Hand-over after the visit to a warehouse operator.

They run several dry, indoor halls with level concrete floors, and their own two mechanics pay for every mistake we make in repair access. They want a driverless counterbalanced pallet stacker for transport between goods-in and block stacks, with people walking about. With similar operators we expect 150 trucks a year.

What it has to do:
- Carry 1,500 kg at 500 mm load centre and lift the forks to 3,000 mm, with that load in 40 s at most.
- Take pallets of 1,200 x 800 and 1,219 x 1,016 mm with openings 100 mm high. Their stock of forks is ISO 2328 class 2A and must fit.
- Travel at 1.3 m/s or more with the load trailing.
- Work eight hours on one charge and recharge within 3 h. The docks are already installed: 48 V, 80 A, with sprung contacts 110 and 150 mm above the floor.

Limits of the site:
- Length 2,750 mm with forks, width 1,250 mm, height 2,450 mm with the mast down.
- Turning radius 1,500 mm.
- 3,000 kg empty, because of a goods lift.

Safety follows ISO 3691-4. If a truck dies with a pallet in the air, staff must be able to set the pallet down without power. The mechanics have a workshop crane; drive and steering must come out for repair with the mast left standing.

Money: build cost of 35,000 euros at most. We are steel fabricators with no foundry of our own. Tooling for the whole truck may cost 25,000 euros, and two fitters build each one.

---

**950 kg·m that want to tip the truck**

The load governs everything. I put the fork face 133 mm behind the load axle, so 1,500 kg at 500 mm tips with 1,500 x 0.633 = 950 kg·m. The truck has to hold that with less than 3,000 kg of its own.

A longer wheelbase would help. Using all the spare length, 278 mm, would raise the turning radius to about 1,610 mm, over the 1,500 allowed. I stay at a wheelbase of 1,000 mm and move the ballast forward.

Five slabs of about 130 kg lie between bulkhead and rear wall. Sixteen of about 27 kg stand either side of the drive wheel, 0.93 m ahead of the load axle. With the small slabs' moment made up at the large ones' 0.54 m, the truck would gain about 310 kg and pass 3,000 kg.

One big casting would need a large pattern and heavy handling. Flat sand-cast slabs need two simple patterns, and the nose slab turned over serves the other side. That keeps tooling down; its cost is still open. M20 rods tie each stack to the floor.

**One wheel that drives, steers and brakes**

Driving the load wheels would give better grip. Even at 1,250 mm width, though, only about 140 mm would remain between lift cylinder and wheel for a motor and gearbox, and there would be two drives to pay for. I use one steered drive wheel at the nose, turning ±90°, so the truck pivots about the middle of its load axle. The bumper's corner then sweeps 1,344 mm.

The wheel drive is a bought unit: 3.3 kW, 21.5:1, with a 250 mm wheel. Its rated 260 N·m gives 2,080 N at the floor. Rolling 4,200 kg at 2% resistance takes 820 N. I estimate 14 kN on this wheel when empty. Its shaft bearings, 102 mm apart, take 17 and 3 kN, because the nearer one sits inside the wheel's width.

Turning on the spot needs about 14 kN x 0.8 x 27 mm = 300 N·m. The 750 W servo, through 40:1 and a 5:1 ring stage, gives 350 N·m rated and 600 peak. Ring gear and pinion are hobbed from 42CrMo4.

**Reaching 3,000 mm with a mast under 2,450 mm**

A fixed mast would stand over 3 m high. A three-stage mast adds uprights and weight that this height doesn't call for. I choose two stages: the inner mast rises 1,480 mm and two leaf chains double that, which takes the forks from 50 to 3,010 mm. With 1,475 mm, worn chains would leave them 10 mm short.

The load hangs 738 mm behind the chains, and the carriage rollers are 290 mm apart. Each takes 14.7 x 738 / 290 / 2 = 19 kN, and about 1 kN more from carriage and forks. The uprights are 136 x 54 x 14 mm channel with 105 cm³ of section modulus. At 20 kN x 0.29 m = 5.8 kN·m each that makes about 55 MPa. Bending of the flange right under a roller comes on top and has to be measured.

At full height the inner mast is held over only 275 mm, with about 16 kN on each head roller. Those run on 40 x 20 mm tracks welded right through to the inner uprights.

Eight M12 screws hold the mast to two bearers. The upper four share 14.7 x 783 / 475 = 24 kN from the load alone, and a milled toe on each bearer carries the weight.

**Two slim cylinders beside the mast**

Cylinders outside the uprights leave the middle free for chains and cables. With about 195 kg of carriage and 200 kg of inner mast, they push 35 kN. Two 40 mm bores turn that into 14 MPa, under a relief valve at 17.5.

The rods stand 1,492 mm free. At 32 mm diameter they buckle at 48 kN against 17.6 each; 25 mm would leave 18 kN, no margin at all.

Lifting in 40 s takes 35 kN x 1.48 m / 40 s = 1.3 kW at the oil, from a 3 kW pack. A hand valve lowers the load without power. Its 75 mm neck brings the pull knob out through the right side wall; between rear wall and mast, the sinking mast could crush an arm.

**Forks, pallets and docks**

The carriage has the class 2A lips, 407 mm apart, and latch notches for 460, 560 and 680 mm over the forks. The 560 mm setting enters a Euro pallet's short side. Lowered blades lie 50 mm high, half the opening.

The charging bars sit at 110 and 150 mm, 19 mm behind the face of the contact edge, so the edge touches a wall before the bars do. Whether the docks' contacts reach that far has to be asked. The docks settle 48 V. A 200 Ah lithium iron phosphate battery takes 2.5 h at 80 A.

**What people on foot meet**

Two corner scanners watch the nose, and one on each fender looks along the forks. With the right one alone, a wedge beside the left leg would stay unseen. The fourth scanner brings the safety controller to 26 plugs, so it is a larger one. A contact edge runs round nose and flanks. A two-channel safety controller takes torque off all drives, drops the brake and shuts the lowering valve.

**Plate work for 150 trucks**

Chassis and mast are mostly laser-cut plate and sawn channel, welded. Both side walls are cut alike, and a rubber plug shuts the left one's hole for the hand valve. Faces that must agree, such as the mast pads and both axle seats, are machined after welding and so need stock left on them. Load-wheel hubs and axles are turned. Wheel drive, hydraulic pack, cylinders and forks are bought.

The nose cover is the one large shaped skin. An injection mould for it would exceed the tooling budget by itself. It is vacuum-formed from 6 mm ABS over a raised tool, with sides tapered 3°. About 4 mm remains, so metal cups at its three screws take the clamping force.

**Leads that move**

The harness lies on posts between two rows of modules on the electrical plate. Motor leads hang slack above the steering axis. Four cables run to the carriage over a pulley on the inner mast, and a sprung slider keeps them taut through 25 mm each way. Pressure hoses bend no tighter than 100 mm.

**Building it, and getting back in**

The coated chassis gets its load wheels, ballast and electrical plate first. Wheel drive, slewing bearing, servo and encoder are built on a bench round one drive plate. Eight screws and two dowels fix this unit of about 130 kg. With cover and front lid off and the leads to and through it undone, a crane lifts it over the skirt while the mast stands. Next come hydraulics, outer mast, cylinders, then inner mast with carriage, forks, bumper, battery, column and covers. The battery lifts straight out under its own lid.

**Check against the brief**

- Load 1,500 kg at 500 mm: mast stress calculated; stability to be tested. I estimate 480 kg left on the drive wheel. Either pallet taken lengthwise centres its load at up to 610 mm, where the same moment allows no more than about 950 / 0.743 = 1,280 kg. The safety controller weighs each pallet by oil pressure just off the floor and refuses more than that, unless the fork camera has seen the pallet's long side in front; the accuracy of both is to be tested.
- Lift 3,000 mm: missed under load. The forks reach 3,010 mm with chains freshly adjusted, and 3,000 mm with worn ones, which may lose 10 mm until they are reset; but the deflection comes off that. Cylinders and uprights must grow by half the deflection, which has to be worked out; the model that follows doesn't have this yet.
- Lift in 40 s: to be tested.
- Pallet openings, fit of class 2A forks, height of the dock contacts: met. Plain forks from stock lack the tip photocells, and a Euro pallet taken from its long side leaves 270 mm of fork beyond it, which can strike the next pallet in a block stack. Both stay open: the operator has to say whether shorter forks can serve there, and plain ones need photocells added.
- Speed: the 250 mm wheel turns 688° a second, so 1.5 m/s with the load trailing against 1.3 asked, met by calculation; stopping distance to be tested.
- Eight hours: 9.6 kWh allows 1.2 kW on average; to be tested on their routes. Rolling loaded at 1.5 m/s already takes 820 N x 1.5 m/s = 1.2 kW, so their driving time has to be known first. Recharge: 2.5 h at a steady 80 A, of 3 h allowed; the taper at the end and the truck's own draw come on top, so the full time is to be measured at a dock.
- Length 2,472 of 2,750, width 1,112 of 1,250, height 2,200 of 2,450 mm: met.
- Turning radius 1,344 of 1,500 mm: met.
- Mass about 2,700 of 3,000 kg: met by calculation, to be weighed.
- ISO 3691-4: to be tested.
- Lowering without power: the hand valve does it, with its knob outside the right side wall, clear of the sinking mast.
- Drive removal with the mast standing: met.
- Build cost and tooling: not costed; both must be, against 35,000 and 25,000 euros, before release. Two slab patterns, the vacuum-formed cover and bought drive units serve it; the fourth scanner and the larger safety controller add build cost.
- Two fitters per truck, 150 trucks a year: not shown; the assembly hours have to be worked out.

Two weak spots remain. Forks first, braking unloads the only braked wheel, so speed is capped at 0.3 m/s. Turning on the spot is held to 0.22 m/s at the drive wheel, about 7 s for 90°. The forks-first stop is to be tested, and the operator asked whether his transport can live with both speeds.

Next:

1. Prove the weighing together with the fork camera; release waits for this.
2. Work out the deflection and lengthen the mast; release waits for this too, since the brief sets 3,000 mm.
3. Cost the truck and its tooling, which release also waits for.

design.py (build123d, millimetres) builds the pieces and their assembly, and ends with product, the parts list, where each made piece names the folder of its shop programs. Its other words: bodies: what moves as one, the first standing still; joins: how the copies of a body hold; joints: a tree, each at 0 in the pose drawn; stops: copies that meet at the end of a range; couples: gears, screws, belts and cables; rolls: how it runs on the floor; springs: their two ends; cables: drawn only; order: each copy with the way it comes from, and how far; show: about six seconds of the product at work; along: threaded on before the wire is fixed; carries: the load of its use; yearly: how many are made in a year; spec: the ratings, loads, sizes and flows of such a product; drives: what moves each axis; tools: tool points with their payload. Part 1 of 6:

FILE: design.py
"""Driverless counterbalanced pallet stacker, 1,500 kg at 500 mm, forks to 3,000 mm.

The origin lies on the floor under the steering axis. The nose points to -y, the forks to +y.
"""
import functools
import math

from build123d import *


UP, DOWN, LEFT, RIGHT, NOSE, REAR = (0, 0, 1), (0, 0, -1), (-1, 0, 0), (1, 0, 0), (0, -1, 0), (0, 1, 0)
SIDES = (-1, 1)
ON_BASE = (Align.CENTER, Align.CENTER, Align.MIN)


def sin(angle):
    return math.sin(math.radians(angle))


def cos(angle):
    return math.cos(math.radians(angle))


def tan(angle):
    return math.tan(math.radians(angle))


def polar(radius, angle):
    return radius * cos(angle), radius * sin(angle)


def circle_of(count, diameter, first=0):
    return [polar(diameter / 2, first + k * 360 / count) for k in range(count)]


def pairs(*points):
    """Each point on the left and on the right."""
    return [(s * p[0], *p[1:]) for s in SIDES for p in points]


def corners(x, y):
    return pairs((x, -y), (x, y))


# ---------------------------------------------------------------- main sizes
WHEELBASE = 1000
FORK_FACE_Y = WHEELBASE + 133
BUMPER_Y = -269
CLEARANCE = 70
STROKE = 1480                      # of the inner mast; the chains double it at the forks, and may lose 10 by wear
MAST_UP = 36
STEER_RANGE = 90
EDGE_BREAK = 0.3                   # on cut edges that lie open to the hand

# ---------------------------------------------------------------- chassis
FLOOR_T, WALL_T, SKIRT_T, LEG_T = 20, 10, 8, 40
FLOOR_Z = CLEARANCE + FLOOR_T
BODY_X = 438
INSIDE_X = BODY_X - WALL_T
SKIRT_Y, SKIRT_Z = -205, 306
CREASE_X, CREASE_R, FACET, CORNER_R = 240, 70, 22, 100
CORNER_Y = SKIRT_Y + (BODY_X - CREASE_X) * tan(FACET)
CORNER_CENTRE = (BODY_X - CORNER_R, CORNER_Y + CORNER_R * tan((90 - FACET) / 2))
SEAM_Y, SEAM_LEAN, SEAM_GAP = 16, 4, 2
WALL_Y = SEAM_Y + SEAM_GAP
SEAM_SWEEP = (60, 38)              # the cover's lower edge rises to the seam: length, height
WALL_REAR = [(880, FLOOR_Z), (880, 225), (760, 225), (760, 480, 30), (790, 560, 30), (790, 840, 30), (720, 915, 30), (720, 1035, 50)]
APRON_Y, APRON_T, APRON_SCREWS_Z = 860, 20, (115, 195)
LEG_OUTLINE = [(45, CLEARANCE), (APRON_Y, CLEARANCE), (APRON_Y, 225), (400, 250), (45, 280, 10)]
WHEEL_WELL_D = 370
BULKHEAD_Y, BULKHEAD_T, BULKHEAD_Z = 263, 12, 1080
BULKHEAD_WINDOW = (285, 1030, 250, 50)                  # x, z, length, width
REAR_Y, REAR_T, REAR_Z = 650, 20, 1071
BAY_X, BAY_T, BAY_Y = 215, 20, -160
DRIVE_PLATE_Z, DRIVE_PLATE_T, DRIVE_PLATE_Y = 390, 25, (-188, 200)
DRIVE_PLATE_SCREWS = pairs(*[(BAY_X + BAY_T / 2, y) for y in (-140, -40, 70, 180)])
DOWELS, DOWEL, DOWEL_SLIP = pairs((BAY_X + BAY_T / 2, 15)), (8, 30), 8.03
DOWEL_SLOT, DOWEL_LEAD_IN = (10, 17), 1      # length, depth: the right dowel only clocks the plate, so their pitch may be 1 mm out
DECK_Z = DRIVE_PLATE_Z + DRIVE_PLATE_T
CHEEK_T, CHEEK_Z, CHEEK_R = 25, 225, 58
BEARER_X, BEARER_T, TOE_L = 346, 25, 18
BEARER_TABS, BEARER_TAB, TAB_PLAY = (250, 830), (60, 18), 0.4      # heights; length, reach into the rear wall
SEAT_T, SEAT_X, SEAT_Y = 12, 145, 135
GUSSET_X, GUSSET_T, GUSSET_H = 100, 8, 75
TAB_W, TAB_T, TAB_Z = 40, 8, (270, 380)
GUARD_Z, GUARD_T, GUARD_DROOP, GUARD_OUT, GUARD_WING = 201, 5, 18, (497, -228), 72
GUARD_HOLE = 11                    # over each levelling screw, for a straight key
FENDER_T, FENDER_R, FENDER_X, FENDER_Y, FENDER_ARCH = 5, 9, 553, (APRON_Y, 1040), 104
FENDER_LIP, FENDER_TAIL = 116, (40, 55)                 # the lip's depth, and its sloping rear corner: length, height
FENDER_SCREWS = pairs(*[(INSIDE_X - CHEEK_T / 2, y) for y in (890, 950, 1010)])
CHARGE_WINDOW = (190, 200, 180)    # in the skirt, also the hatch for the wheel's bolts at full lock: middle height, width, height
CHARGE_SLOT = (185, -160, 44, 18)  # in the drive plate
COLUMN_WAY = (218, 130, 30)        # cable way through foot and seat: y, length, width
STRIP_X, SOCKET_WAY_X = 402, 222   # leads keep to these strips, so that the battery lifts out between them
SCANNER_WAY, SENSOR_WAYS, SOCKET_WAYS = (STRIP_X, 620), [(-STRIP_X, 900), (-STRIP_X, 935), (-STRIP_X, 620)], [(SOCKET_WAY_X, 590), (SOCKET_WAY_X, 555)]      # in the rear wall: x, z
LINER_T = 2                        # of the rubber in the slots that cables pass
VENTS = (-200, 780, 120, 20, 40, 4)  # in the rear wall: x, z, length, width, pitch, count
HAND_NOTCH = (200, 25, 10)         # in the rear wall, to lift the battery lid by: width, depth, radius

# ---------------------------------------------------------------- counterweight and battery
SLAB_T, SLAB_DRAFT, SLAB_HOLE = 60, 1, 22
MAIN_SLABS, MAIN_SLAB_X, MAIN_SLAB_Y, MAIN_ROD_X = 5, 420, (281, 644), 390
NOSE_SLABS, NOSE_RODS = 8, [(330, -20), (330, 170)]
NOSE_SLAB = [(240, -148, 12), (365, -95, 30), (422, -30, 30), (422, 246, 12), (240, 246, 12)]
MAIN_Y = sum(MAIN_SLAB_Y) / 2
TRAY_Z, TRAY_T = FLOOR_Z + MAIN_SLABS * SLAB_T, 12
BATTERY_X, BATTERY_SIZE, BATTERY_LUGS = -80, (520, 340, 500), (278, 130)
BATTERY_POLES = [(215, -130), (165, -130), (-200, -130)]      # plus, minus, management
PACK_X, PACK_Y, PACK_Z, PACK_BLOCK = 305, 570, 715, (140, 160, 90)
PACK_SCREWS, PACK_PORTS = [(255, 740), (320, 740)], [(275, 690), (315, 690)]
PORT_WINDOW = (295, 690, 80, 40)   # in the rear wall, with room for a socket on each adaptor: x, z, length, width
PORT_THREAD, PORT_BORE, PORT_HEX = (16.66, 1.337, 12), 9, 22      # ISO 228 G3/8: diameter, pitch, length
SENSOR_THREAD, SENSOR_Z = (13.16, 1.337, 12), 30                  # G1/4
ELBOW, HOSE_D, HOSE_R, BARB_L = 55, 14, 100, 15                   # both legs of an elbow; EN 857 hose, DN 8, and its least bend
TANK, FILLER_AT = ((-70, 60), (-170, 76), 250), (-35, -140)      # limits in x and y, and depth, from the pack's axis
LEAK_WAYS, LEAK_WAY_D = [(PACK_X + s * 60, 1010) for s in SIDES], 16
HAND_VALVE_AT, HAND_VALVE_HOLE = (530, 715), 26      # in the side walls: y, z; its knob stands outside the right one, and a plug shuts the left one
INLET_AT, INLET_BARREL, INLET_POLE, INLET_EARS = (PACK_X, 1013), (44, 25), 13, pairs((35, 0))     # the hand charger's socket, in the rear wall

# ---------------------------------------------------------------- drive and steering
DRIVE_WHEEL_D, DRIVE_WHEEL_W, RIM_D = 250, 100, 196
AXLE_Z = DRIVE_WHEEL_D / 2
WHEEL_WEB, WHEEL_FLANGE_X, WHEEL_BOLTS = (-30, -15), 1, circle_of(5, 80, 90)
NEAR_BEARING, FAR_BEARING, WHEEL_BEARING_X = (50, 90, 25), (40, 80, 25), (10, 112)      # 32210 inside the wheel's dish, and 32208
WHEEL_SEAL = (72, 8)
HELICAL, BEVEL, LAY_X = (17, 73), (7, 35), 90
CASE_Z, CASE_R, MOTOR_D, MOTOR_Z, BRAKE_Z = 332, 116, 160, 590, 640
MODULE, RING_TEETH, PINION_TEETH, BACKLASH, GEAR_T = 3, 100, 20, 0.15, 25
RING_BORE, DRIVE_PILOT_H = 180, 45      # the wheel drive's pilot centres the ring gear and the slewing bearing
PINION_R = MODULE * (RING_TEETH + PINION_TEETH) / 2
SERVO_ANGLE, ENCODER_ANGLE = 212, 328
PINION_Z, PINION_T, PINION_HUB, ENCODER_HUB = CASE_Z + 1, 24, (44, 38), (34, 55)
PILOT_D, PILOT_PLAY, SPIGOT_PLAY = 70, 0.03, 0.15
SERVO_SHAFT, SERVO_JOURNAL, SERVO_KEY, ENCODER_SHAFT = 28, 35, (8, 17.3), 10
END_WASHER, CROSS_PIN, CROSS_PIN_Z = (11, 34, 3), (3, 20), 42
ANVIL_WAY = 8                           # in the encoder pinion's hub, opposite the cross pin
SLEW_D, SLEW_H, SLEW_SPIGOT, SLEW_SEAT = (RING_BORE, 236, 290), 32, (244, 5), (300, 1)
INNER_BOLTS, OUTER_BOLTS = circle_of(8, 206, 22.5), circle_of(6, 269)
SERVO_BOLTS, ENCODER_BOLTS = circle_of(4, 130, 45), circle_of(3, 86)
STOP_R, STOP_ANGLE, PEG_D, PEG_L, ARM_W = 200, 103, 28, 90, 30       # the arm meets a peg at 95 degrees
PEG_SPIGOT = (25, 22)
STOP_PEGS = [polar(STOP_R, 90 + s * STOP_ANGLE) for s in SIDES]
LIMIT_R, VANE_W = 185, 8                                             # its vane trips a switch at 92
LIMITS = [polar(LIMIT_R, 90 + s * (STEER_RANGE + 3.5)) for s in SIDES]
MOTOR_STUDS = [polar(68, a) for a in (70, 90, 110)]

# ---------------------------------------------------------------- load wheels
LOAD_WHEEL_D, HUB_D, LOAD_WHEEL_X, LOAD_WHEEL_W = 210, 160, 460, 85
LOAD_Z = LOAD_WHEEL_D / 2
TAPER_BEARING = (50, 80, 20)       # 32010 X
BEARING_X = (470, 508)
HUB_SEAL = (60, 80, 8)             # DIN 3760
AXLE_FLANGE, AXLE_SPIGOT, AXLE_BOLTS = (114, 16), (40, 15), circle_of(4, 86, 45)
HUB_CAP, HUB_DISH = (92, 11), (40, 1.5)
PRY_GROOVE = (85, 2.5)             # a lever goes under the cap's rim

# ---------------------------------------------------------------- mast; heights are those of the closed mast
CHANNEL_W, CHANNEL_H, CHANNEL_T = 136, 54, 14
OUTER_X, OUTER_Y, OUTER_Z = 340, 918, 1965
MAST_GAP = 5                                    # sideways between outer mast, inner mast and carriage; the uprights bow into it under load
INNER_X, INNER_Y, INNER_Z = OUTER_X - CHANNEL_H - MAST_GAP, 943, 1980
OUTER_FRONT, INNER_FRONT = OUTER_Y - CHANNEL_W / 2, INNER_Y - CHANNEL_W / 2
CROSS_T, CROSS_H, CROSS_X, CROSS_Z, CROSS_PITCH = 20, 120, 378, (275, 750), 70
TIE_Z, TIE_T, TIE_Y = 1683, 25, 730
TOP_GUSSET, TOP_GUSSET_T = [(236, TIE_Z + TIE_T), (335, TIE_Z + TIE_T), (335, 1918), (276, 1918), (236, 1776)], 15
BEAM_T, BAND_T, BAND_Z, BAND_RELIEF = 25, 6, 1917, (196, 219, 1943)
BAND_PLAN, BAND_R = [(242, 700), (400, 758), (400, 965)], (18, 66)
CYLINDER_X, BARREL_D, BORE_D, ROD_D, GLAND_Z = 365, 48, 40, 32, 1968
PORT_Z, PORT_L, LEAK_Z = 120, 50, 1880
SADDLE_R, SADDLE_LUG, SADDLE_SCREW = 34, 12, 43
ROLLER_D, ROLLER_W, STUB_D, STUB_COLLAR, STUB_SPIGOT = 107.7, 32, 60, (70, MAST_GAP + 2), (40, CHANNEL_T)
SHIM = (75, 1)                                  # DIN 988, chosen for 0.3 of side play; the rollers are chosen from their oversizes for 0.3 between the flanges
RACE_AT = STUB_COLLAR[1] + SHIM[1]
SIDE_ROLLER, SIDE_REACH = (26, 12), 4.7         # in each stub's end, and how far it stands beyond the main roller
SIDE_FLANGE, STUB_POCKET, STUB_SCREWS = (74, 3.5), (36, 24), pairs((24, 0))
FOOT_ROLLER_Z, HEAD_ROLLER_Z, CARRIAGE_ROLLERS = 150, 1905, (140, 430)
FOOT_NOTCH = (38, 76)                           # under the carriage's roller, so that on worn chains the forks reach the floor first
TRACK_W, TRACK_T, TRACK_Z, CUTAWAY_Z = 40, 20, 325, 1730      # the head roller's track on the inner upright, and its room in the outer one
TRACK_BEVELS = (12, 6)                          # at 45 degrees, in front and on the running side, with a land of 2 between
HEAD_ROLLER_Y = INNER_Y + TRACK_T - CHANNEL_T
PAD_D, PAD_T, PAD_WEAR, PAD_AT = 36, 10.7, 4, (305, 1848)      # holds the track against the head roller
CHAIN_X, SHEAVE_Y, SHEAVE_Z, SHEAVE_R, STRAND_D = 205, 835, 1895, 60, 8
SHEAVE_STUB_D, SHEAVE_COLLAR_D, SHEAVE_COLLAR_H, SHEAVE_BEARING_D = 45, 56, 5, 75
SHEAVE_D, SHEAVE_FACES, TREAD_W, TREAD_R = 136, (-18, 22), 27, 1
SHEAVE_SEAT, SHEAVE_TREAD = SHEAVE_BEARING_D - 0.04, 2 * (SHEAVE_R - STRAND_D)
STUB_CLIP, SHEAVE_CLIP, CLIP_PLAY = (42.5, 52, 1.75), (66, 78, 2.5), 0.15      # DIN 471 and DIN 472
KEEPER_W, KEEPER_T, KEEPER_GAP = 80, 25, 2      # over each sheave
ANCHOR_RODS, ANCHOR_OUT = (135, 60), 40         # on cross tie and carriage; with new chains the first stands so far out, and takes up 3% of wear
HANGER_T, HANGER_W = 25, 78
BAND_X, PULLEY_Y, PULLEY_Z, PULLEY_R, PULLEY_W, CORE_D = 157, 800, 1868, 80, 36, 7
PULLEY_D = 170                                  # over the flanges
BAND_KEEPER, KEEPER_SCREW = (140, 60), 55       # its width, and its lower edge above the axis
PULLEY_PIN_D, PULLEY_THREAD_L, PULLEY_HANGER_T, PULLEY_HANGER_W, HANGER_SCREW = 20, 29, 12, 50, 14
LOW_TIE_Z, LOW_TIE_T = (96, 156), 20
SWITCH_X, SWITCH_L, SWITCH_GAP, SWITCH_DROP = 250, 83, 2.5, 102      # the low tie passes the top switch, which slows the last 55 mm of the stroke
SWITCH_BRACKET, SWITCH_SCREWS = (48, 6, SWITCH_DROP + 16, 32), pairs((14, -24))      # width, thickness, height, foot
FOOT_TIE_Z, FOOT_TIE_W, FOOT_TIE_T = 74, 115, 12
DRUM_AT, DRUM, WIRE_OUT, DRUM_EARS = (-130, 915), (120, 70, 120), (45, 12), pairs((68, 0))      # draw-wire height encoder on the foot tie
SOCKET_Z = 660

# ---------------------------------------------------------------- the cable band's take-up on the rear wall
TAKE_UP_Z, TAKE_UP_TRAVEL = 985, 25             # each way: up as the chains wear, down when they go slack
TAKE_UP_BRACKET, TAKE_UP_SCREWS = (100, 8, 50, 26), pairs((38, 35))      # width, thickness, height, foot
SLIDER, BAND_GROOVE = (60, 35, 70), (4 * CORE_D + 0.5, CORE_D - 0.4)     # the strap squeezes the cables' sheaths
STRAP, STRAP_SCREWS = (SLIDER[0], 50, 4), pairs((23, 0))
GUIDES, GUIDE_D, GUIDE_BORE, GUIDE_THREAD = pairs((11, -20)), 10, 10.3, (8, 13)      # ISO 7379 shoulder screws
GUIDE_L = SLIDER[2] + 2 * TAKE_UP_TRAVEL
SPRING_WIRE, SPRING_D, SPRING_COILS, SPRING_FREE, SPRING_SEAT = 1.2, 13.5, 18, 108, (14.5, 38)      # the pair pulls the band with 25 to 88 N
SPRING_FITTED = SPRING_SEAT[1] + TAKE_UP_TRAVEL
BAND_BOW, BAND_BOW_R = 55, 40                   # of the slack between socket and slider

# ---------------------------------------------------------------- carriage, ISO 2328 class 2A, and forks; lowered
FORK_L, FORK_W, FORK_T, FORK_Z, FORK_X = 1070, 120, 40, 50, 280
FORK_TIP_T, FORK_TAPER, HOOK_Z, HOOK_REACH = 18, 600, 520, 35
FORK_LEAD_IN = (60, 20)            # of the tip in plan: length, each side
FORK_BACK = FORK_FACE_Y - FORK_T
CARRIAGE_H, LIP, LIP_H, LIP_ANGLE, BAR_T = 407, 16, 13, 20, 40
LIP_ROOT = LIP + LIP_H * tan(LIP_ANGLE)
BAR_LOW = FORK_Z - FORK_T + 76
BAR_HIGH = BAR_LOW + CARRIAGE_H
TOP_BAR, LOW_BAR, FORK_NOTCH, NOTCH_R = (375, 100), (345, 90), (136, 29), 2
LATCH_X, LATCH_W, LATCH_DEPTH = [170, 220, 280], 16, 12      # 460, 560 and 680 mm over the forks
LATCH_PIN, LATCH_STROKE, LATCH_THREAD = 14, 12, (22, 26)     # index plunger M22 x 1.5
BRACKET_X, BRACKET_T, BRACKET_Y, BRACKET_WAIST = INNER_X - CHANNEL_H - MAST_GAP, 25, 908, 925
ANCHOR_BAR_Z, ANCHOR_BAR_T, ANCHOR_BAR_Y = 260, 25, 877
TONGUE_W, TONGUE_L = 68, 50        # of the anchor bar, let into each roller bracket
EAR_T, EAR_Z, POST_T, POST_Z, POST_BOLTS = 25, (385, 610), 10, (385, 691), (408, 585)
REST_Y, REST_X, REST_Z, REST_TUBE, REST_R = 1105, 476, (462, 977), (16, 2), (40, 60)
REST_BAR, REST_BARS_X = (8, 20), [-356, -178, 0, 178, 356]
DUCT_D, DUCT_Z, DUCT_R = 6, 260, (14, 35)       # inside the fork, for the tip sensor's lead
CELL_SIZE, CELL_SCREWS = (10, 30, 10), [(0, -10), (0, 4)]
TIP_POCKET, TIP_NOSE, TIP_SET_BACK, SIGHT_D = (40, 11, 35, 3.5), 8, 10, 7      # length, width, depth, corner radius; the cell looks through the steel nose
HEEL_CELL, HEEL_BEAM = (45, -18), 15            # they look at the pallet's middle block and cross board, so far above the blades
HEEL_BRACKET, HEEL_SCREWS = (110, 4, 90, 32), pairs((25, 75))      # width, thickness, height, foot

# ---------------------------------------------------------------- covers
COVER_T, COVER_X, COVER_Y, COVER_Z, COVER_TOP_R = 4.1, 440, -207, (308, 1156), 40
BELLY_Z, BELLY_R, FACET_R, COVER_DRAFT = 300, 1920, 2250, 3
SHIELD, SHIELD_R, SHIELD_DEPTH = [(211, 477), (284, 1200)], 53, 12
WINDOW_Z, WINDOW = 618, (108, 39)
LIGHT_Z, LIGHT_WAY, LIGHT_MID, LIGHT_SLOT = 399, 44, (387, -106), (178, 13)
CUP_X, CUP_Z, CUP_TOP_Z, CUP_D, CUP_FLANGE, CUP_L, CUP_FLOOR = 149, 362, 1020, 22, (30, 1.5), 9.5, 4
CUP_BORE, COVER_HOLE, COVER_PAD = 16, 25, (23, 36, 6)      # the holes leave the cover room to grow; the pads press it against the cups' flanges
STAY_T, STAY_W = 8, 40
LID_T, LID_R, LID_FLANGE, LID_SLOPE, LID_START = 2, 26, 18, 7.5, (80, 1153)
LID_L, LID_GAP, LID_SCREW_IN = (197, 398), 2, 45
LID_RIB, LID_RIB_Y = (4, 25, 760), 35
LID_FOOT, LID_FOOT_IN = (40, 4), 25             # width, thickness
CARRIER_T, CARRIER_X, CARRIER_R, CARRIER_END = 8, 496, 70, 560
EDGE_W, EDGE_H, EDGE_FLANGE = 29, 34, (17, 4)
CARRIER_Y = BUMPER_Y + EDGE_W
CARRIER_INSIDE = [(390, CARRIER_END), (390, -60, 20), (330, -135, 20), (165, -135, 20), (115, -187, 20)]
CARRIER_SCREWS = pairs((200, -165), (412, 100), (412, 500))
EDGE_SCREWS = pairs(*[(x, CARRIER_Y + EDGE_FLANGE[0] / 2) for x in (200, 335)], *[(CARRIER_X - EDGE_FLANGE[0] / 2, y) for y in (0, 270, 530)])
SCANNER_AT, SCANNER_Z, SCANNER_W = (432, -176), 81, 62         # its base, above the post's foot
SCANNER_POST = (90, 5, 40, 97)                                 # width, thickness, set-back, height
SCANNER_FOOT_T, SCANNER_FOOT_GAP, SCANNER_FOOT_ENDS = 4, 2, (308, 40)      # its ends in x and in y
POST_SCREWS = [(325, -192), (350, -182), (460, 0), (460, 25)]
LEVEL_PLATE, LEVEL_SCREWS, SCANNER_SCREWS = (86, 80, 6), [(-36, 22), (36, 22), (0, -37)], [(-20, 0), (20, 0)]
SCANNER_REACH = 46                                             # of roof and levelling plate, ahead of the scanner's axis
FORK_SCANNER_AT = (482, 990)
FORK_SCANNER_TILT = 5                                          # its plane falls under 200 mm half a metre before the fork tips, and is 160 high there
HOOD_T, HOOD_R, HOOD_X, HOOD_REACH = 3, 4, 49, 52
HOOD_Z, HOOD_LEG = (55, 80, 147), (56, 85)                     # heights of side, back and roof on the post; the leg keeps to the scanner's blind sector
SCANNER_LEAD_Z, GROMMET_D = 65, 14                             # its way through post and skirt
HOUSING_T, HOUSING_X, HOUSING_Z, HOUSING_BEND, HOUSING_FLANGE, MITRE_GAP = 2.5, 78, (92, 272), 37, 45, 0.4
HOUSING_SCREWS = pairs((141, 119), (141, 278))
INSULATOR, INSULATOR_Z, INSULATOR_SCREWS = (168, 75, 16), 130, [(-50, 0), (50, 0)]
BUS_BAR, BUS_PITCH, BUS_SUNK, BUS_SCREWS, BUS_STUD = (150, 22, 6), 40, 3, [-60, 60], 34
EDGE_TRAVEL = 19                                               # the contact edge switches and overtravels so far before anything meets the bars
HOUSING_Y = BUMPER_Y + EDGE_TRAVEL + BUS_BAR[2] - BUS_SUNK + INSULATOR[2]
BUS_SLEEVE = (6.4, 12, 18)                                     # carries the current through the insulator to the lug
BUS_POCKET = (BUS_BAR[0] + 0.6, BUS_BAR[1] + 0.6, 4.5)
STOP_BUTTONS = [(107, 1051), (562, 1024)]
PANEL_HOLE, SMALL_PANEL_HOLE = 22.3, 12.3                      # IEC 60947-5-1 buttons; M12 fittings

# ---------------------------------------------------------------- column
FOOT_T, FOOT_SCREWS = 12, pairs((128, 160), (128, 255))
COLUMN_Y, COLUMN_Z, COLUMN_T, COLUMN_TAPER = 150, (BULKHEAD_Z + SEAT_T + FOOT_T, 2053), 3, 2
COLUMN_X, COLUMN_DEPTH = 108, 122                              # at the foot
BACK_T, BACK_FLANGE, BACK_SCREWS_Z = 2.5, 22, (1200, 1590, 1900)
SCREEN_Z, SCREEN, SCREEN_SCREWS = 1407, (109, 63), corners(66, 35.5)
BUTTON_Z, BUTTON_PITCH = 1324, 60
SPEAKER_Z, SPEAKER_D, SPEAKER_PITCH, GRILLE = 1785, 61, 74, (7, 8, 4)      # slots: count, pitch, width
RADIO_Z, RADIO_PITCH, RADIO_PORTS = 1877, 49, [(40, 1889), (40, 1861)]
LAMP_X, LAMP_Z, EYE_Z, SIDE_EYE_Z, ANTENNA_Z, SIDE_Y = 34, 1998, 2024, 1965, 2014, 184
SERVICE_Z, SERVICE_PITCH = 1492, 76
HOLDER_Z, HOLDER_T, HOLDER_W, HOLDER_SCREWS, PENDANT_TILT = 1692, 4, 58, [(-18, -38), (18, -38)], 13
HEAD_Y, HEAD_D, HEAD_T, HEAD_WAY = 186, 276, 5, 44
LEVEL_D, LEVEL_T, LEVEL_Z, HEAD_STUDS = 232, 6, 2086, circle_of(3, 210, 270)
LIDAR_SCREWS, LIDAR_BASE, TRUCK_H = corners(40, 40), (112, 106, 57), 2200
REAR_EYES = pairs((STRIP_X, 970))
CAMERA, CAMERA_PITCH, CAMERA_Y, CAMERA_FOOT = (99, 30, 25), 45, -138, (70, 4, 30)

# ---------------------------------------------------------------- electrical plate
PLATE_X, PLATE_Z, PLATE_T = 405, (615, 990), 10
PLATE_FACE = BULKHEAD_Y - PLATE_T
PLATE_SCREWS = pairs((392, 630), (392, 805), (130, 805))
EAR, PLUG_H = (13, 3), 12                                      # fixing ears: reach, thickness
# x, z, width, height, depth, power studs, plugs
MODULES = {
    "Steering drive": (-310, 705, 130, 110, 45, 2, 7),
    "Traction drive": (-105, 705, 190, 130, 70, 5, 8),
    "Pump drive": (118, 705, 190, 130, 70, 5, 6),
    "Computer": (-330, 905, 130, 130, 60, 0, 14),
    "Ethernet switch": (-225, 905, 56, 130, 70, 0, 6),
    "Safety controller": (-128, 905, 126, 130, 70, 0, 26),
    "Converter": (120, 905, 76, 130, 45, 2, 6),
    "Charge contactor": (202, 930, 80, 80, 60, 4, 1),
    "Line contactor": (280, 930, 70, 80, 60, 2, 1),
    "Main fuse": (365, 930, 64, 50, 35, 2, 0),
    "Control fuse": (185, 826, 50, 50, 35, 2, 0),
    "Charge fuse": (255, 826, 50, 50, 35, 2, 0),
    "Steering fuse": (325, 826, 50, 50, 35, 2, 0),
}
HARNESS_POSTS, HARNESS_POST = [(x, 780) for x in (-222, 5, 228)], (10, 170)
FAN_AT, FAN, FAN_SCREWS = (305, 705), (120, 38, 112), corners(52.5, 52.5)
BOARD_AT, BOARD, BOARD_SCREWS, SPACER_H = (4, 905), (130, 90, 1.6), corners(60, 40), 8
BOARD_PLUGS = [(x, y) for y in (-36, 36) for x in (-42, -21, 0, 21, 42)]

# ---------------------------------------------------------------- standard parts
PITCH = {3: 0.5, 4: 0.7, 5: 0.8, 6: 1, 8: 1.25, 10: 1.5, 12: 1.75, 16: 2, 20: 2.5}
CLEAR = {3: 3.4, 4: 4.5, 5: 5.5, 6: 6.6, 8: 9, 10: 11, 12: 13.5, 16: 17.5, 20: 22}
CAP_HEAD = {3: (5.5, 2.5), 4: (7, 3), 5: (8.5, 4), 6: (10, 5), 8: (13, 6), 10: (16, 8), 12: (18, 10)}      # diameter, key
BUTTON_HEAD = {4: (7.6, 2.5), 5: (9.5, 3), 6: (10.5, 4), 8: (14, 5), 10: (17.5, 6)}
SUNK_HEAD, HEX_HEAD = 2.24, {8: 5.3, 12: 7.5}
NUT = {6: (10, 5.2), 8: (13, 6.8), 12: (18, 10.8), 16: (24, 14.8), 20: (30, 18)}                          # across flats, height
CLINCH = {4: (5.4, 7.9), 5: (6.4, 8.7)}                                                                   # hole, body
LUG_T, LUG_L = 2, 26
WASHER_M20 = (21, 37, 3)


# ================================================================ places
def at(point, way=UP, x=None):
    """The place whose z points along way."""
    z = Vector(way).normalized()
    x = Vector(x or (RIGHT if abs(z.X) < 0.9 else REAR))
    return Location(Plane(point, x_dir=x - z * x.dot(z), z_dir=z))


def across(y):
    """For a plate drawn in x and z, whose rear face lies at y."""
    return at((0, y, 0), NOSE)


def along(x):
    """For a plate drawn in y and z, whose left face lies at x."""
    return at((x, 0, 0), RIGHT)


def both_sides(inner_x, thickness):
    return [along(-inner_x - thickness), along(inner_x)]


def on(place, points, height=0, under=False):
    """Places at points of a face, looking out of it or, if under, the other way."""
    return [place * Pos(*p, height) * Rot(180 * under, 0, 0) for p in points]


def past_bend(plane, a, b, t, r, angle):
    """Where a sheet goes on after a bend at its edge a to b. It lies on the plane, to the right of that edge; a positive angle folds up."""
    start = plane.from_local_coords(a)
    edge = Location(Plane(start, x_dir=plane.from_local_coords(b) - start, z_dir=plane.z_dir))
    lift = t + r if angle > 0 else -r
    return Plane(edge * Pos(0, 0, lift) * Rot(angle, 0, 0) * Pos(0, 0, -lift))


def half_column(z):
    return COLUMN_X - (z - COLUMN_Z[0]) * tan(COLUMN_TAPER)


def back_of_column(z):
    return COLUMN_Y + COLUMN_DEPTH - (z - COLUMN_Z[0]) * tan(COLUMN_TAPER)


def column_front(x, z):
    return at((x, COLUMN_Y, z), NOSE)


def column_side(s, z, y=SIDE_Y):
    return at((s * half_column(z), y, z), (s, 0, tan(COLUMN_TAPER)), (0, s, 0))


def belly(z, sunk):
    """The place on the middle of the nose cover at a height, so far under its outer face."""
    rise = math.degrees(math.asin((z - BELLY_Z) / (BELLY_R - sunk)))
    return at((0, COVER_Y + BELLY_R - (BELLY_R - sunk) * cos(rise), z), (0, -cos(rise), sin(rise)))


def pinion_place(angle):
    return Pos(*polar(PINION_R, angle), PINION_Z) * Rot(0, 0, angle * (1 + RING_TEETH / PINION_TEETH) + 180 + 180 / PINION_TEETH)


HERE = Location()
MAST, CARRIAGE = Pos(0, 0, MAST_UP), Pos(0, 0, 2 * MAST_UP)
COVER = at((0, SEAM_Y, COVER_Z[0]), (0, -cos(SEAM_LEAN), sin(SEAM_LEAN)))
COLUMN = Pos(0, COLUMN_Y, COLUMN_Z[0])
COLUMN_BACK = at((0, COLUMN_Y + COLUMN_DEPTH, COLUMN_Z[0]), (0, 1, tan(COLUMN_TAPER)), LEFT)
LIDS = [Pos(0, *LID_START) * Rot(-LID_SLOPE, 0, 0) * Pos(0, y) for y in (0, LID_L[0] + LID_GAP)]
LID_X = BODY_X + 0.1 + LID_T
LIGHTS = [at((s * LIGHT_MID[0], LIGHT_MID[1], LIGHT_Z), (s * sin(LIGHT_WAY), -cos(LIGHT_WAY), 0)) for s in SIDES]
CUPS = [at((s * CUP_X, SKIRT_Y + SKIRT_T - CUP_L, CUP_Z), NOSE) for s in SIDES] + [belly(CUP_TOP_Z, SHIELD_DEPTH)]
WHEEL = at((0, 0, AXLE_Z), RIGHT)
SERVO, ENCODER = (Pos(*polar(PINION_R, a), DECK_Z) * Rot(0, 0, a) for a in (SERVO_ANGLE, ENCODER_ANGLE))
STEERING_PINION = pinion_place(SERVO_ANGLE) * Pos(0, 0, PINION_T) * Rot(180, 0, 0)      # hub downward
AXLES = [at((s * INSIDE_X, WHEELBASE, LOAD_Z), (s, 0, 0)) for s in SIDES]
FORK_POSTS = [Pos(s * FORK_SCANNER_AT[0], FORK_SCANNER_AT[1], CHEEK_Z + FENDER_T) * Rot(0, 0, 180) * Pos(0, SCANNER_POST[2]) * Rot(FORK_SCANNER_TILT, 0, 0) * Pos(0, -SCANNER_POST[2])
              for s in (1, -1)]      # right, left
POSTS = [Pos(s * SCANNER_AT[0], SCANNER_AT[1], CLEARANCE) * Rot(0, 0, s * 45) for s in SIDES] + FORK_POSTS
GUARDS = [Pos(s * CORNER_CENTRE[0], CORNER_CENTRE[1], GUARD_Z) for s in SIDES]
APRONS = [at((0, APRON_Y, 0), REAR, LEFT), across(APRON_Y + APRON_T)]
FENDERS = [Pos(s * (INSIDE_X - CHEEK_T), sum(FENDER_Y) / 2, CHEEK_Z) for s in SIDES]
SCANNER_PLUGS = [post * at((0, SCANNER_W / 2, SCANNER_LEAD_Z), REAR) for post in POSTS]
PAD_FACE = at((0, HOUSING_Y, INSULATOR_Z), NOSE)
BUS_BARS = on(PAD_FACE, [(0, s * BUS_PITCH / 2) for s in (1, -1)], INSULATOR[2] - BUS_SUNK)
LUGS = [at(point, REAR, way) for point, way in zip([(b * Pos(BUS_STUD, 0, -BUS_SLEEVE[2])).position for b in BUS_BARS], (UP, LEFT))]
PLATE = across(PLATE_FACE)
BATTERY = Pos(BATTERY_X, MAIN_Y, TRAY_Z + TRAY_T)
MAIN_RODS, CORNER_RODS = pairs((MAIN_ROD_X, MAIN_Y)), pairs(*NOSE_RODS)
ROD_TOPS = [Pos(*p, TRAY_Z + TRAY_T) for p in MAIN_RODS] + [Pos(*p, FLOOR_Z + NOSE_SLABS * SLAB_T) for p in CORNER_RODS]
MAST_SCREWS = pairs(*[(BEARER_X + BEARER_T / 2, z + s * CROSS_PITCH / 2) for z in CROSS_Z for s in SIDES])
HANGER_X = CHAIN_X + ROLLER_W / 2 + SHEAVE_COLLAR_H
STUBS = ([p for s in SIDES for p in (MAST * at((s * INNER_X, OUTER_Y, FOOT_ROLLER_Z), (s, 0, 0)), at((s * (OUTER_X - CHANNEL_T), HEAD_ROLLER_Y, HEAD_ROLLER_Z), (-s, 0, 0)))]
         + [CARRIAGE * at((s * BRACKET_X, INNER_Y, z), (s, 0, 0)) for s in SIDES for z in CARRIAGE_ROLLERS])
SHEAVE_STUBS = [MAST * at((s * HANGER_X, SHEAVE_Y, SHEAVE_Z), (-s, 0, 0)) for s in SIDES]
RACES = [p * Pos(0, 0, RACE_AT) for p in STUBS]
SHEAVE_RACES = [p * Pos(0, 0, SHEAVE_COLLAR_H) for p in SHEAVE_STUBS]
SIDE_HOLDERS = [p * Pos(0, 0, ROLLER_W) for p in RACES]
SIDE_AXLE = at((0, 0, SIDE_REACH - SIDE_ROLLER[0] / 2), RIGHT)
PADS = [at((s * PAD_AT[0], OUTER_FRONT + CHANNEL_T, PAD_AT[1]), REAR) for s in SIDES]
OUTER_UPRIGHTS = [Pos(s * OUTER_X, OUTER_Y, FLOOR_Z) * Rot(0, 0, 90 - 90 * s) for s in SIDES]
SWITCH_FOOT = at((SWITCH_X, INNER_FRONT - LOW_TIE_T - SWITCH_GAP - SWITCH_L + SWITCH_BRACKET[1], TIE_Z), DOWN)
TOP_SWITCH = SWITCH_FOOT * at((0, SWITCH_BRACKET[1], SWITCH_DROP), REAR)
HEIGHT_ENCODER = Pos(*DRUM_AT, FOOT_TIE_Z + FOOT_TIE_T)
WIRE_EYE = CARRIAGE * Pos(DRUM_AT[0] + WIRE_OUT[0], DRUM_AT[1], ANCHOR_BAR_Z)
PACK = Pos(PACK_X, PACK_Y, PACK_Z)
PRESSURE_SENSOR = PACK * at((0, -PACK_BLOCK[1] / 2, SENSOR_Z), NOSE)
HAND_VALVE = at((PACK_X + PACK_BLOCK[0] / 2, *HAND_VALVE_AT), RIGHT)
CHARGE_SOCKET = at((INLET_AT[0], REAR_Y + REAR_T, INLET_AT[1]), REAR)
BARBS = [Pos(x, REAR_Y - 30, PACK_Z + PACK_BLOCK[2] / 2 + BARB_L) for x, _ in LEAK_WAYS]
PORTS = [at((x, REAR_Y, z), REAR, DOWN) for x, z in PACK_PORTS] + [at((s * CYLINDER_X, OUTER_Y - PORT_L, PORT_Z), NOSE, (-s, 0, 0)) for s in SIDES]
PULLEY_HANGER_X = BAND_X - PULLEY_W / 2 - 4
PULLEY_PIN = MAST * at((PULLEY_HANGER_X, PULLEY_Y, PULLEY_Z), RIGHT)
OVER_PULLEY = MAST * Pos(0, PULLEY_Y, PULLEY_Z) * along(BAND_X - KEEPER_T / 2)
SADDLES = [Pos(s * CYLINDER_X, OUTER_Y, TIE_Z) * Rot(0, 0, 90 - 90 * s) for s in SIDES]
ANCHOR_SEATS = ([Pos(s * CHAIN_X, SHEAVE_Y - SHEAVE_R, TIE_Z + TIE_T) for s in SIDES]
                + [CARRIAGE * Pos(s * CHAIN_X, SHEAVE_Y + SHEAVE_R, ANCHOR_BAR_Z + ANCHOR_BAR_T) for s in SIDES])
ANCHORS = [seat * Pos(0, 0, ANCHOR_OUT) for seat in ANCHOR_SEATS[:2]] + ANCHOR_SEATS[2:]
FORKS = [CARRIAGE * along(s * FORK_X - FORK_W / 2) for s in SIDES]
TIP_CELL = (FORK_FACE_Y + FORK_L - TIP_SET_BACK - CELL_SIZE[1] / 2, FORK_Z - FORK_TIP_T / 2)
TIP_SEAT, DUCT_X = at((*TIP_CELL, TIP_POCKET[2]), DOWN, NOSE), TIP_POCKET[2] - CELL_SIZE[2] / 2
HEEL = CARRIAGE * Pos(0, FORK_BACK - BAR_T - HEEL_BRACKET[1], FORK_Z + HEEL_BEAM + CELL_SIZE[2] / 2)
CELLS = [f * TIP_SEAT for f in FORKS] + [HEEL * at((*p, 0), DOWN, LEFT) for p in pairs(HEEL_CELL)]
CAMERA_FEET = [Pos(0, CAMERA_Y, DECK_Z), CARRIAGE * Pos(0, FORK_BACK - BAR_T + CAMERA_FOOT[1] - 2, BAR_LOW + LOW_BAR[1]) * Rot(0, 0, 180)]
CAMERA_HEIGHTS = (WINDOW_Z - DECK_Z, 70)
CAMERA_FOOT_SCREWS = [(-22, -CAMERA_FOOT[2] + 2), (22, -CAMERA_FOOT[2] + 2)]
CAMERAS = [foot * at((0, 0, h), NOSE) for foot, h in zip(CAMERA_FEET, CAMERA_HEIGHTS)]
JUNCTION = CARRIAGE * Pos(BAND_X - 20, (ANCHOR_BAR_Y + BRACKET_WAIST) / 2, ANCHOR_BAR_Z + ANCHOR_BAR_T)
JUNCTION_SCREWS = [(-50, -11), (-50, 11)]
MAST_SOCKET = at((BAND_X, REAR_Y + REAR_T, SOCKET_Z), REAR)
WALL_EARS = [(-45, 0), (45, 0)]
BAND_Y = PULLEY_Y - PULLEY_R
TAKE_UP = at((BAND_X, REAR_Y + REAR_T + TAKE_UP_BRACKET[1], TAKE_UP_Z), DOWN)
BAND_SLIDER = Pos(BAND_X, BAND_Y + BAND_GROOVE[1] / 2, TAKE_UP_Z - TAKE_UP_BRACKET[1] - TAKE_UP_TRAVEL)
BAND_STRAP = BAND_SLIDER * at((0, 0, -SLIDER[2] / 2), REAR)
GUIDE_SEATS = on(BAND_SLIDER, GUIDES, TAKE_UP_TRAVEL, True)
HOLDER = column_side(-1, HOLDER_Z)
SHELF = past_bend(Plane.XY, (-HOLDER_W / 2, 0), (HOLDER_W / 2, 0), HOLDER_T, HOLDER_T, 90 + COLUMN_TAPER + PENDANT_TILT)
PENDANT = HOLDER * Location(SHELF) * at((HOLDER_W / 2, 46, 0), DOWN, REAR)
HEAD = Pos(0, HEAD_Y, COLUMN_Z[1])
LEVELLER = Pos(0, HEAD_Y, LEVEL_Z)
EYES = ([column_front(0, EYE_Z)] + [column_side(s, SIDE_EYE_Z) for s in SIDES] + [COLUMN_BACK * Pos(0, SIDE_EYE_Z - 40 - COLUMN_Z[0])]
        + on(at((0, REAR_Y + REAR_T, 0), REAR), [(x, -z) for x, z in REAR_EYES]))
ANTENNAS = [column_side(s, ANTENNA_Z) for s in SIDES]
STOPS = [at((s * BODY_X, y, z), (s, 0, 0)) for s in SIDES for y, z in STOP_BUTTONS]
BUTTONS = [column_front(k * BUTTON_PITCH, BUTTON_Z) for k in (-1, 0, 1)]
LAMPS = [column_front(s * LAMP_X, LAMP_Z) for s in SIDES]


def sunk(places, depth, under=False):
    """The same places, so much further in; if under, looking the other way."""
    return [p * Pos(0, 0, -depth) * Rot(180 * under, 0, 0) for p in places]


def module_terminals(name):
    """On a module's face: its power studs in a row at the top, then its plugs."""
    _, _, width, height, _, studs, plugs = MODULES[name]
    columns = min(width // 25, plugs or 1)
    pitch = min(26, (height - 26) / max((plugs - 1) // columns, 1))
    top = height / 2 - 18
    return ([((k + 0.5) * width / studs - width / 2, top) for k in range(studs)]
            + [((k % columns + 0.5) * width / columns - width / 2, -top + pitch * (k // columns)) for k in range(plugs)])


def module_ears(name):
    x, z, _, height, *_ = MODULES[name]
    return [(x, z + s * (height + EAR[0]) / 2) for s in SIDES]


# name: standard, thread, length, places of the face that bears. Screws and plain nuts in metal go in with medium threadlocker.
SCREWS = {
    "Axle screw": ("ISO4762", 12, 40, [p for a in AXLES for p in on(a, AXLE_BOLTS, AXLE_FLANGE[1])]),
    "Fender screw": ("ISO7380", 10, 20, on(HERE, FENDER_SCREWS, CHEEK_Z + FENDER_T)),
    "Apron screw": ("ISO7380", 6, 16, [at((s * FENDER_X, APRON_Y + APRON_T / 2, z), (s, 0, 0)) for s in SIDES for z in APRON_SCREWS_Z]),
    "Wheel bolt": ("ISO4762", 12, 30, on(WHEEL, WHEEL_BOLTS, WHEEL_WEB[0], True)),
    "Ring screw": ("ISO4762", 10, 75, on(HERE, INNER_BOLTS, CASE_Z + GEAR_T + SLEW_H)),
    "Slewing screw": ("ISO4762", 12, 45, on(HERE, OUTER_BOLTS, DECK_Z)),
    "Drive plate screw": ("ISO4762", 10, 45, on(HERE, DRIVE_PLATE_SCREWS, DECK_Z)),
    "Pinion screw": ("ISO4762", 10, 25, [STEERING_PINION * Pos(0, 0, PINION_HUB[1] + END_WASHER[2])]),
    "Servo screw": ("ISO4762", 8, 25, on(SERVO, SERVO_BOLTS, 10)),
    "Encoder screw": ("ISO4762", 5, 20, on(ENCODER, ENCODER_BOLTS, 6)),
    "Battery screw": ("ISO4762", 10, 16, on(BATTERY, corners(*BATTERY_LUGS), 6)),
    "Pack screw": ("ISO4762", 10, 40, on(across(REAR_Y + REAR_T), PACK_SCREWS, 0, True)),
    "Plate screw": ("ISO4762", 6, 20, on(PLATE, PLATE_SCREWS)),
    "Module screw": ("ISO4762", 5, 12, on(PLATE, [p for name in MODULES for p in module_ears(name)], EAR[1])),
    "Fan screw": ("ISO4762", 4, 45, on(PLATE * Pos(FAN_AT), FAN_SCREWS, FAN[1])),
    "Board screw": ("ISO4762", 3, 16, on(PLATE * Pos(BOARD_AT), BOARD_SCREWS, SPACER_H + BOARD[2])),
    "Mast screw": ("ISO4017", 12, 45, on(across(OUTER_FRONT), MAST_SCREWS, 0, True)),
    "Cylinder screw": ("ISO7380", 10, 35, on(HERE, pairs((CYLINDER_X, OUTER_Y)), CLEARANCE, True)),
    "Saddle screw": ("ISO4762", 8, 25, [p * at((OUTER_X - CYLINDER_X + SADDLE_LUG, s * SADDLE_SCREW, TIE_T / 2), RIGHT) for p in SADDLES for s in SIDES]),

    "Switch screw": ("ISO4762", 6, 20, on(SWITCH_FOOT, SWITCH_SCREWS, SWITCH_BRACKET[1])),
    "Rod screw": ("ISO10642", 12, 45, on(MAST, pairs((CYLINDER_X, OUTER_Y)), INNER_Z + BEAM_T)),
    "Hanger screw": ("ISO10642", 6, 40, on(MAST, [(PULLEY_HANGER_X - PULLEY_HANGER_T / 2, PULLEY_Y + s * HANGER_SCREW) for s in SIDES], INNER_Z + BEAM_T)),
    "Keeper screw": ("ISO10642", 6, 40, on(MAST, [(BAND_X, PULLEY_Y + s * KEEPER_SCREW) for s in SIDES], INNER_Z + BEAM_T)),
    "Pad screw": ("ISO10642", 8, 16, sunk(PADS, PAD_WEAR - PAD_T)),
    "Roller screw": ("ISO10642", 5, 16, [p for holder in SIDE_HOLDERS for p in on(holder, STUB_SCREWS, SIDE_FLANGE[1])]),
    "Drum screw": ("ISO4762", 5, 12, on(HEIGHT_ENCODER, DRUM_EARS, EAR[1])),
    "Heel screw": ("ISO4762", 6, 16, on(HEEL * across(0), HEEL_SCREWS)),
    "Backrest screw": ("ISO4762", 12, 30, [CARRIAGE * at((s * (TOP_BAR[0] + EAR_T + POST_T), FORK_BACK - BAR_T / 2, z), (s, 0, 0)) for s in SIDES for z in POST_BOLTS]),
    "Fork stop screw": ("ISO4762", 8, 12, on(CARRIAGE, [(0, FORK_BACK - (BAR_T + LIP) / 2)], BAR_HIGH - LIP_H)),
    "Photocell screw": ("ISO4762", 3, 16, [p for c in CELLS for p in on(c, CELL_SCREWS, CELL_SIZE[2])]),
    "Camera screw": ("ISO4762", 4, 10, [p for c in CAMERAS for p in on(c, pairs((CAMERA_PITCH / 2, 0)), -CAMERA_FOOT[1], True)]),
    "Bracket screw": ("ISO4762", 6, 16, [p for f in CAMERA_FEET for p in on(f, CAMERA_FOOT_SCREWS, CAMERA_FOOT[1])]),
    "Junction screw": ("ISO4762", 5, 12, on(JUNCTION, JUNCTION_SCREWS, EAR[1])),
    "Wall screw": ("ISO4762", 5, 12, on(MAST_SOCKET, WALL_EARS, EAR[1]) + on(CHARGE_SOCKET, INLET_EARS, EAR[1])),
    "Take-up screw": ("ISO4762", 6, 20, on(TAKE_UP * across(0), TAKE_UP_SCREWS)),
    "Strap screw": ("ISO4762", 5, 20, on(BAND_STRAP, STRAP_SCREWS, STRAP[2])),
    "Carrier screw": ("ISO10642", 8, 25, on(HERE, CARRIER_SCREWS, CLEARANCE - CARRIER_T, True)),
    "Edge screw": ("ISO7380", 6, 12, on(HERE, EDGE_SCREWS, CLEARANCE + EDGE_FLANGE[1])),
    "Post screw": ("ISO4762", 6, 12, on(HERE, pairs(*POST_SCREWS), CLEARANCE + SCANNER_FOOT_T)),
    "Scanner screw": ("ISO10642", 4, 12, [p for post in POSTS for p in on(post, SCANNER_SCREWS, SCANNER_Z + LEVEL_PLATE[2])]),
    "Levelling screw": ("ISO4762", 5, 25, [p for post in POSTS for p in on(post, LEVEL_SCREWS, SCANNER_POST[3] + SCANNER_POST[1])]),
    "Housing screw": ("ISO7380", 8, 12, on(across(SKIRT_Y), HOUSING_SCREWS, HOUSING_T)),
    "Insulator screw": ("ISO10642", 5, 25, on(PAD_FACE, INSULATOR_SCREWS, INSULATOR[2])),
    "Bar screw": ("ISO10642", 5, 16, [p for b in BUS_BARS for p in on(b, [(x, 0) for x in BUS_SCREWS], BUS_BAR[2])]),
    "Terminal screw": ("ISO10642", 6, 35, [b * Pos(BUS_STUD, 0, BUS_BAR[2]) for b in BUS_BARS]),
    "Foot screw": ("ISO4762", 10, 25, on(HERE, FOOT_SCREWS, COLUMN_Z[0])),
    "Back screw": ("ISO7380", 4, 8, [column_side(s, z, back_of_column(z) - 17) for s in SIDES for z in BACK_SCREWS_Z]),
    "Screen screw": ("ISO7380", 4, 10, on(column_front(0, SCREEN_Z), SCREEN_SCREWS)),
    "Speaker screw": ("ISO7380", 4, 8, [column_front(0, SPEAKER_Z + s * SPEAKER_PITCH / 2) for s in SIDES]),
    "Radio screw": ("ISO7380", 4, 10, [column_front(0, RADIO_Z + s * RADIO_PITCH / 2) for s in SIDES]),
    "Service screw": ("ISO7380", 4, 10, on(column_side(1, SERVICE_Z), [(0, s * SERVICE_PITCH / 2) for s in SIDES], 4)),
    "Holder screw": ("ISO7380", 5, 10, on(HOLDER, HOLDER_SCREWS, HOLDER_T)),
    "Head stud": ("ISO4017", 8, 50, on(LEVELLER, HEAD_STUDS, LEVEL_T)),
    "Lidar screw": ("ISO4762", 5, 14, on(LEVELLER, LIDAR_SCREWS, 0, True)),
    "Lid screw": ("ISO7380", 5, 10, [lid * at((s * LID_X, y, -LID_T - LID_R - LID_FLANGE / 2), (s, 0, 0)) for s in SIDES for lid, length in zip(LIDS, LID_L) for y in (LID_SCREW_IN, length - LID_SCREW_IN)]),
    "Cover screw": ("ISO7380", 8, 12, sunk(CUPS, CUP_L - CUP_FLOOR)),
}


def heads(name):
    return SCREWS[name][3]


# ================================================================ features
def outline(points, mode=Mode.ADD):
    """Adds a polygon to the open sketch; a third number rounds that corner."""
    with BuildSketch(mode=Mode.PRIVATE) as shape:
        turning = sum(a[0] * b[1] - a[1] * b[0] for a, b in zip(points, [*points[1:], points[0]]))
        Polygon(*[p[:2] for p in points][::1 if turning > 0 else -1], align=None)
        for x, y, radius in (p for p in points if len(p) > 2):
            fillet(shape.vertices().sort_by_distance((x, y))[0], radius)
    add(shape.sketch, mode=mode)


def symmetric(half):
    """A whole outline from its right half."""
    return [*half, *[(-p[0], *p[1:]) for p in half[::-1] if p[0]]]


def rounds(points, diameter, mode=Mode.SUBTRACT):
    with Locations(*points):
        Circle(diameter / 2, mode=mode)


def slot(x, y, length, width, turn=0):
    with Locations((x, y)):
        SlotOverall(length, width, turn, mode=Mode.SUBTRACT)


def block(x, y, z, radius=0, mode=Mode.ADD):
    """Adds a box between three pairs of limits, with its upright edges rounded."""
    with BuildSketch(Plane.XY.offset(z[0]), mode=Mode.PRIVATE) as base:
        with Locations((sum(x) / 2, sum(y) / 2)):
            RectangleRounded(x[1] - x[0], y[1] - y[0], radius) if radius else Rectangle(x[1] - x[0], y[1] - y[0])
    extrude(base.sketch, z[1] - z[0], mode=mode)


def turned(profile, place=HERE, mode=Mode.ADD):
    """Revolves (diameter, z) points about the z axis of a place; a third number rounds that corner."""
    with BuildSketch(Plane.XZ, mode=Mode.PRIVATE) as section:
        outline([(p[0] / 2, *p[1:]) for p in profile])
    add(place * revolve(section.sketch, Axis.Z, mode=Mode.PRIVATE), mode=mode)


def disc(diameter, low, high, place=HERE, bore=0, mode=Mode.ADD):
    turned([(bore, low), (diameter, low), (diameter, high), (bore, high)], place, mode)


def cut(profile, places, own):
    """Cuts a round feature at places of the truck, in a piece that stands at own."""
    with BuildPart(mode=Mode.PRIVATE) as tool:
        turned(profile)
    with Locations(*[own.inverse() * p for p in places]):
        add(tool.part, mode=Mode.SUBTRACT)


def drilled(places, diameter, depth, own=HERE):
    cut([(0, 1), (diameter, 1), (diameter, -depth), (0, -depth)], places, own)


def tapped(places, thread, depth, own=HERE):
    """A blind thread, drilled three pitches deeper."""
    core, end = round(thread - PITCH[thread] + 0.01, 1), depth + 3 * PITCH[thread]
    cut([(0, 0), (thread, 0), (thread, -depth), (core, -depth), (core, -end), (0, -end - core / 2 / tan(59))], places, own)


def countersunk(places, thread, depth, own=HERE):
    head, hole = SUNK_HEAD * thread, CLEAR[thread]
    cut([(0, 2), (head, 2), (head, 0), (hole, (hole - head) / 2), (hole, -depth), (0, -depth)], places, own)


def bend(plane, a, b, t, r, angle):
    """Adds a bend at the edge a to b of a sheet, and gives the plane on which the next flange is drawn."""
    start, way = plane.from_local_coords(a), plane.from_local_coords(b) - plane.from_local_coords(a)
    with BuildSketch(Plane(start, x_dir=way, z_dir=way.cross(plane.z_dir)), mode=Mode.PRIVATE) as edge:
        Rectangle(way.length, t, align=Align.MIN)
    revolve(edge.sketch, Axis(start + plane.z_dir * (t + r if angle > 0 else -r), way * (1 if angle > 0 else -1)), abs(angle))
    return past_bend(plane, a, b, t, r, angle)


def flange(plane, t, points):
    with BuildSketch(plane, mode=Mode.PRIVATE) as face:
        outline(points)
    extrude(face.sketch, t, dir=plane.z_dir)


def square_flange(plane, t, width, length, radius=3):
    flange(plane, t, [(0, 0), (width, 0), (width, length, radius), (0, length, radius)])


def break_edges(faces, t):
    """Breaks both edges of the cuts among the faces of a plate that is t thick; small round holes are left."""
    spans = lambda edge: abs(edge.length - t) < 0.01
    small = lambda edge: edge.is_closed and edge.radius < t
    chamfer([e for face in faces if any(map(spans, face.edges())) for e in face.edges() if not spans(e) and not small(e)], EDGE_BREAK)


def teeth(count):
    """The outline of a spur gear as a 20 degree hob leaves it; a tooth stands on x."""
    pitch_r, hob_r, pressure = MODULE * count / 2, 0.3 * MODULE, 20
    base_r, tip_r, root_r = pitch_r * cos(pressure), pitch_r + MODULE, pitch_r - 1.25 * MODULE
    half = (math.pi * MODULE / 2 - BACKLASH) / 2
    involute = lambda r: math.tan(math.acos(base_r / r)) - math.acos(base_r / r)
    flank = lambda r: polar(r, math.degrees(half / pitch_r + involute(pitch_r) - involute(r)))
    deep = 1.25 * MODULE - hob_r
    aside = half + deep * tan(pressure) + hob_r / cos(pressure)

    def root(slope):
        along_rack, down = deep / tan(slope) + hob_r * cos(slope), deep + hob_r * sin(slope)
        x, y, turn = pitch_r - down, -along_rack, math.degrees((aside + deep / tan(slope)) / pitch_r)
        return x * cos(turn) - y * sin(turn), x * sin(turn) + y * cos(turn)

    blend = [root(90), root(35), root(pressure)]
    form_r = math.hypot(*blend[-1])
    face = [blend[-1], flank((form_r + pitch_r) / 2), flank(pitch_r), flank((pitch_r + tip_r) / 2), flank(tip_r)]
    with BuildLine(mode=Mode.PRIVATE) as tooth:
        for s in SIDES:
            for arc in (blend, face[:3], face[2:]):
                ThreePointArc(*[(x, s * y) for x, y in arc])
        Line(face[-1], (face[-1][0], -face[-1][1]))
        Line(blend[0], polar(root_r, 360 / count - math.degrees(math.atan2(blend[0][1], blend[0][0]))))
    return Face(Wire([e.rotate(Axis.Z, k * 360 / count) for k in range(count) for e in tooth.edges()]))


# ================================================================ chassis
def nose_plan(inset, end):
    """The right half of the chassis in plan, from the nose back to y = end."""
    crease = CREASE_X - inset * tan(FACET / 2)
    corner = CORNER_Y + inset * tan((90 - FACET) / 2)
    return [(crease, SKIRT_Y + inset, CREASE_R + 10 - inset), (BODY_X - inset, corner, CORNER_R - inset), (BODY_X - inset, end)]


def lid_edge(y):
    """Height of the side wall, where the lid begins to curve."""
    return LID_START[1] - (y - LID_START[0]) * tan(LID_SLOPE) - (LID_R + LID_T) / cos(LID_SLOPE)


def make_floor(deburred=True):
    with BuildPart() as floor:
        with BuildSketch():
            outline(symmetric(nose_plan(0, REAR_Y + REAR_T)))
            Circle(WHEEL_WELL_D / 2, mode=Mode.SUBTRACT)
            rounds(MAIN_RODS + CORNER_RODS, 20)
            rounds(CARRIER_SCREWS, 8)
        extrude(amount=FLOOR_T)
        if deburred:
            break_edges(floor.faces(), FLOOR_T)
    return floor.part


def make_side_wall(deburred=True):
    top = lid_edge(SEAM_Y + 60)
    with BuildPart() as wall:
        with BuildSketch():
            seam = WALL_Y + (top - COVER_Z[0]) * tan(SEAM_LEAN)
            outline([(WALL_Y, FLOOR_Z), *WALL_REAR, (REAR_Y + REAR_T, lid_edge(REAR_Y + REAR_T)), (seam, lid_edge(seam)), (WALL_Y, COVER_Z[0])])
            rounds(STOP_BUTTONS, PANEL_HOLE)
            rounds([HAND_VALVE_AT], HAND_VALVE_HOLE)
        extrude(amount=WALL_T)
        if deburred:
            break_edges(wall.faces(), WALL_T)
        drilled(heads("Lid screw")[4:], 5, 15, along(INSIDE_X))
    return wall.part


def make_leg(deburred=True):
    with BuildPart() as leg:
        with BuildSketch():
            outline(LEG_OUTLINE)
        extrude(amount=LEG_T)
        if deburred:
            break_edges(leg.faces(), LEG_T)
    return leg.part


def make_apron():
    """Shuts the front of a load wheel, and carries the fender's lip."""
    outside = FENDER_X - FENDER_T
    with BuildPart() as apron:
        with BuildSketch():
            outline([(BODY_X, CLEARANCE), (outside, CLEARANCE, 15), (outside, CHEEK_Z, FENDER_R + 1), (BODY_X, CHEEK_Z)])
        extrude(amount=APRON_T)
        tapped(sunk(heads("Apron screw")[2:], FENDER_T), 6, 14, APRONS[1])
    return apron.part
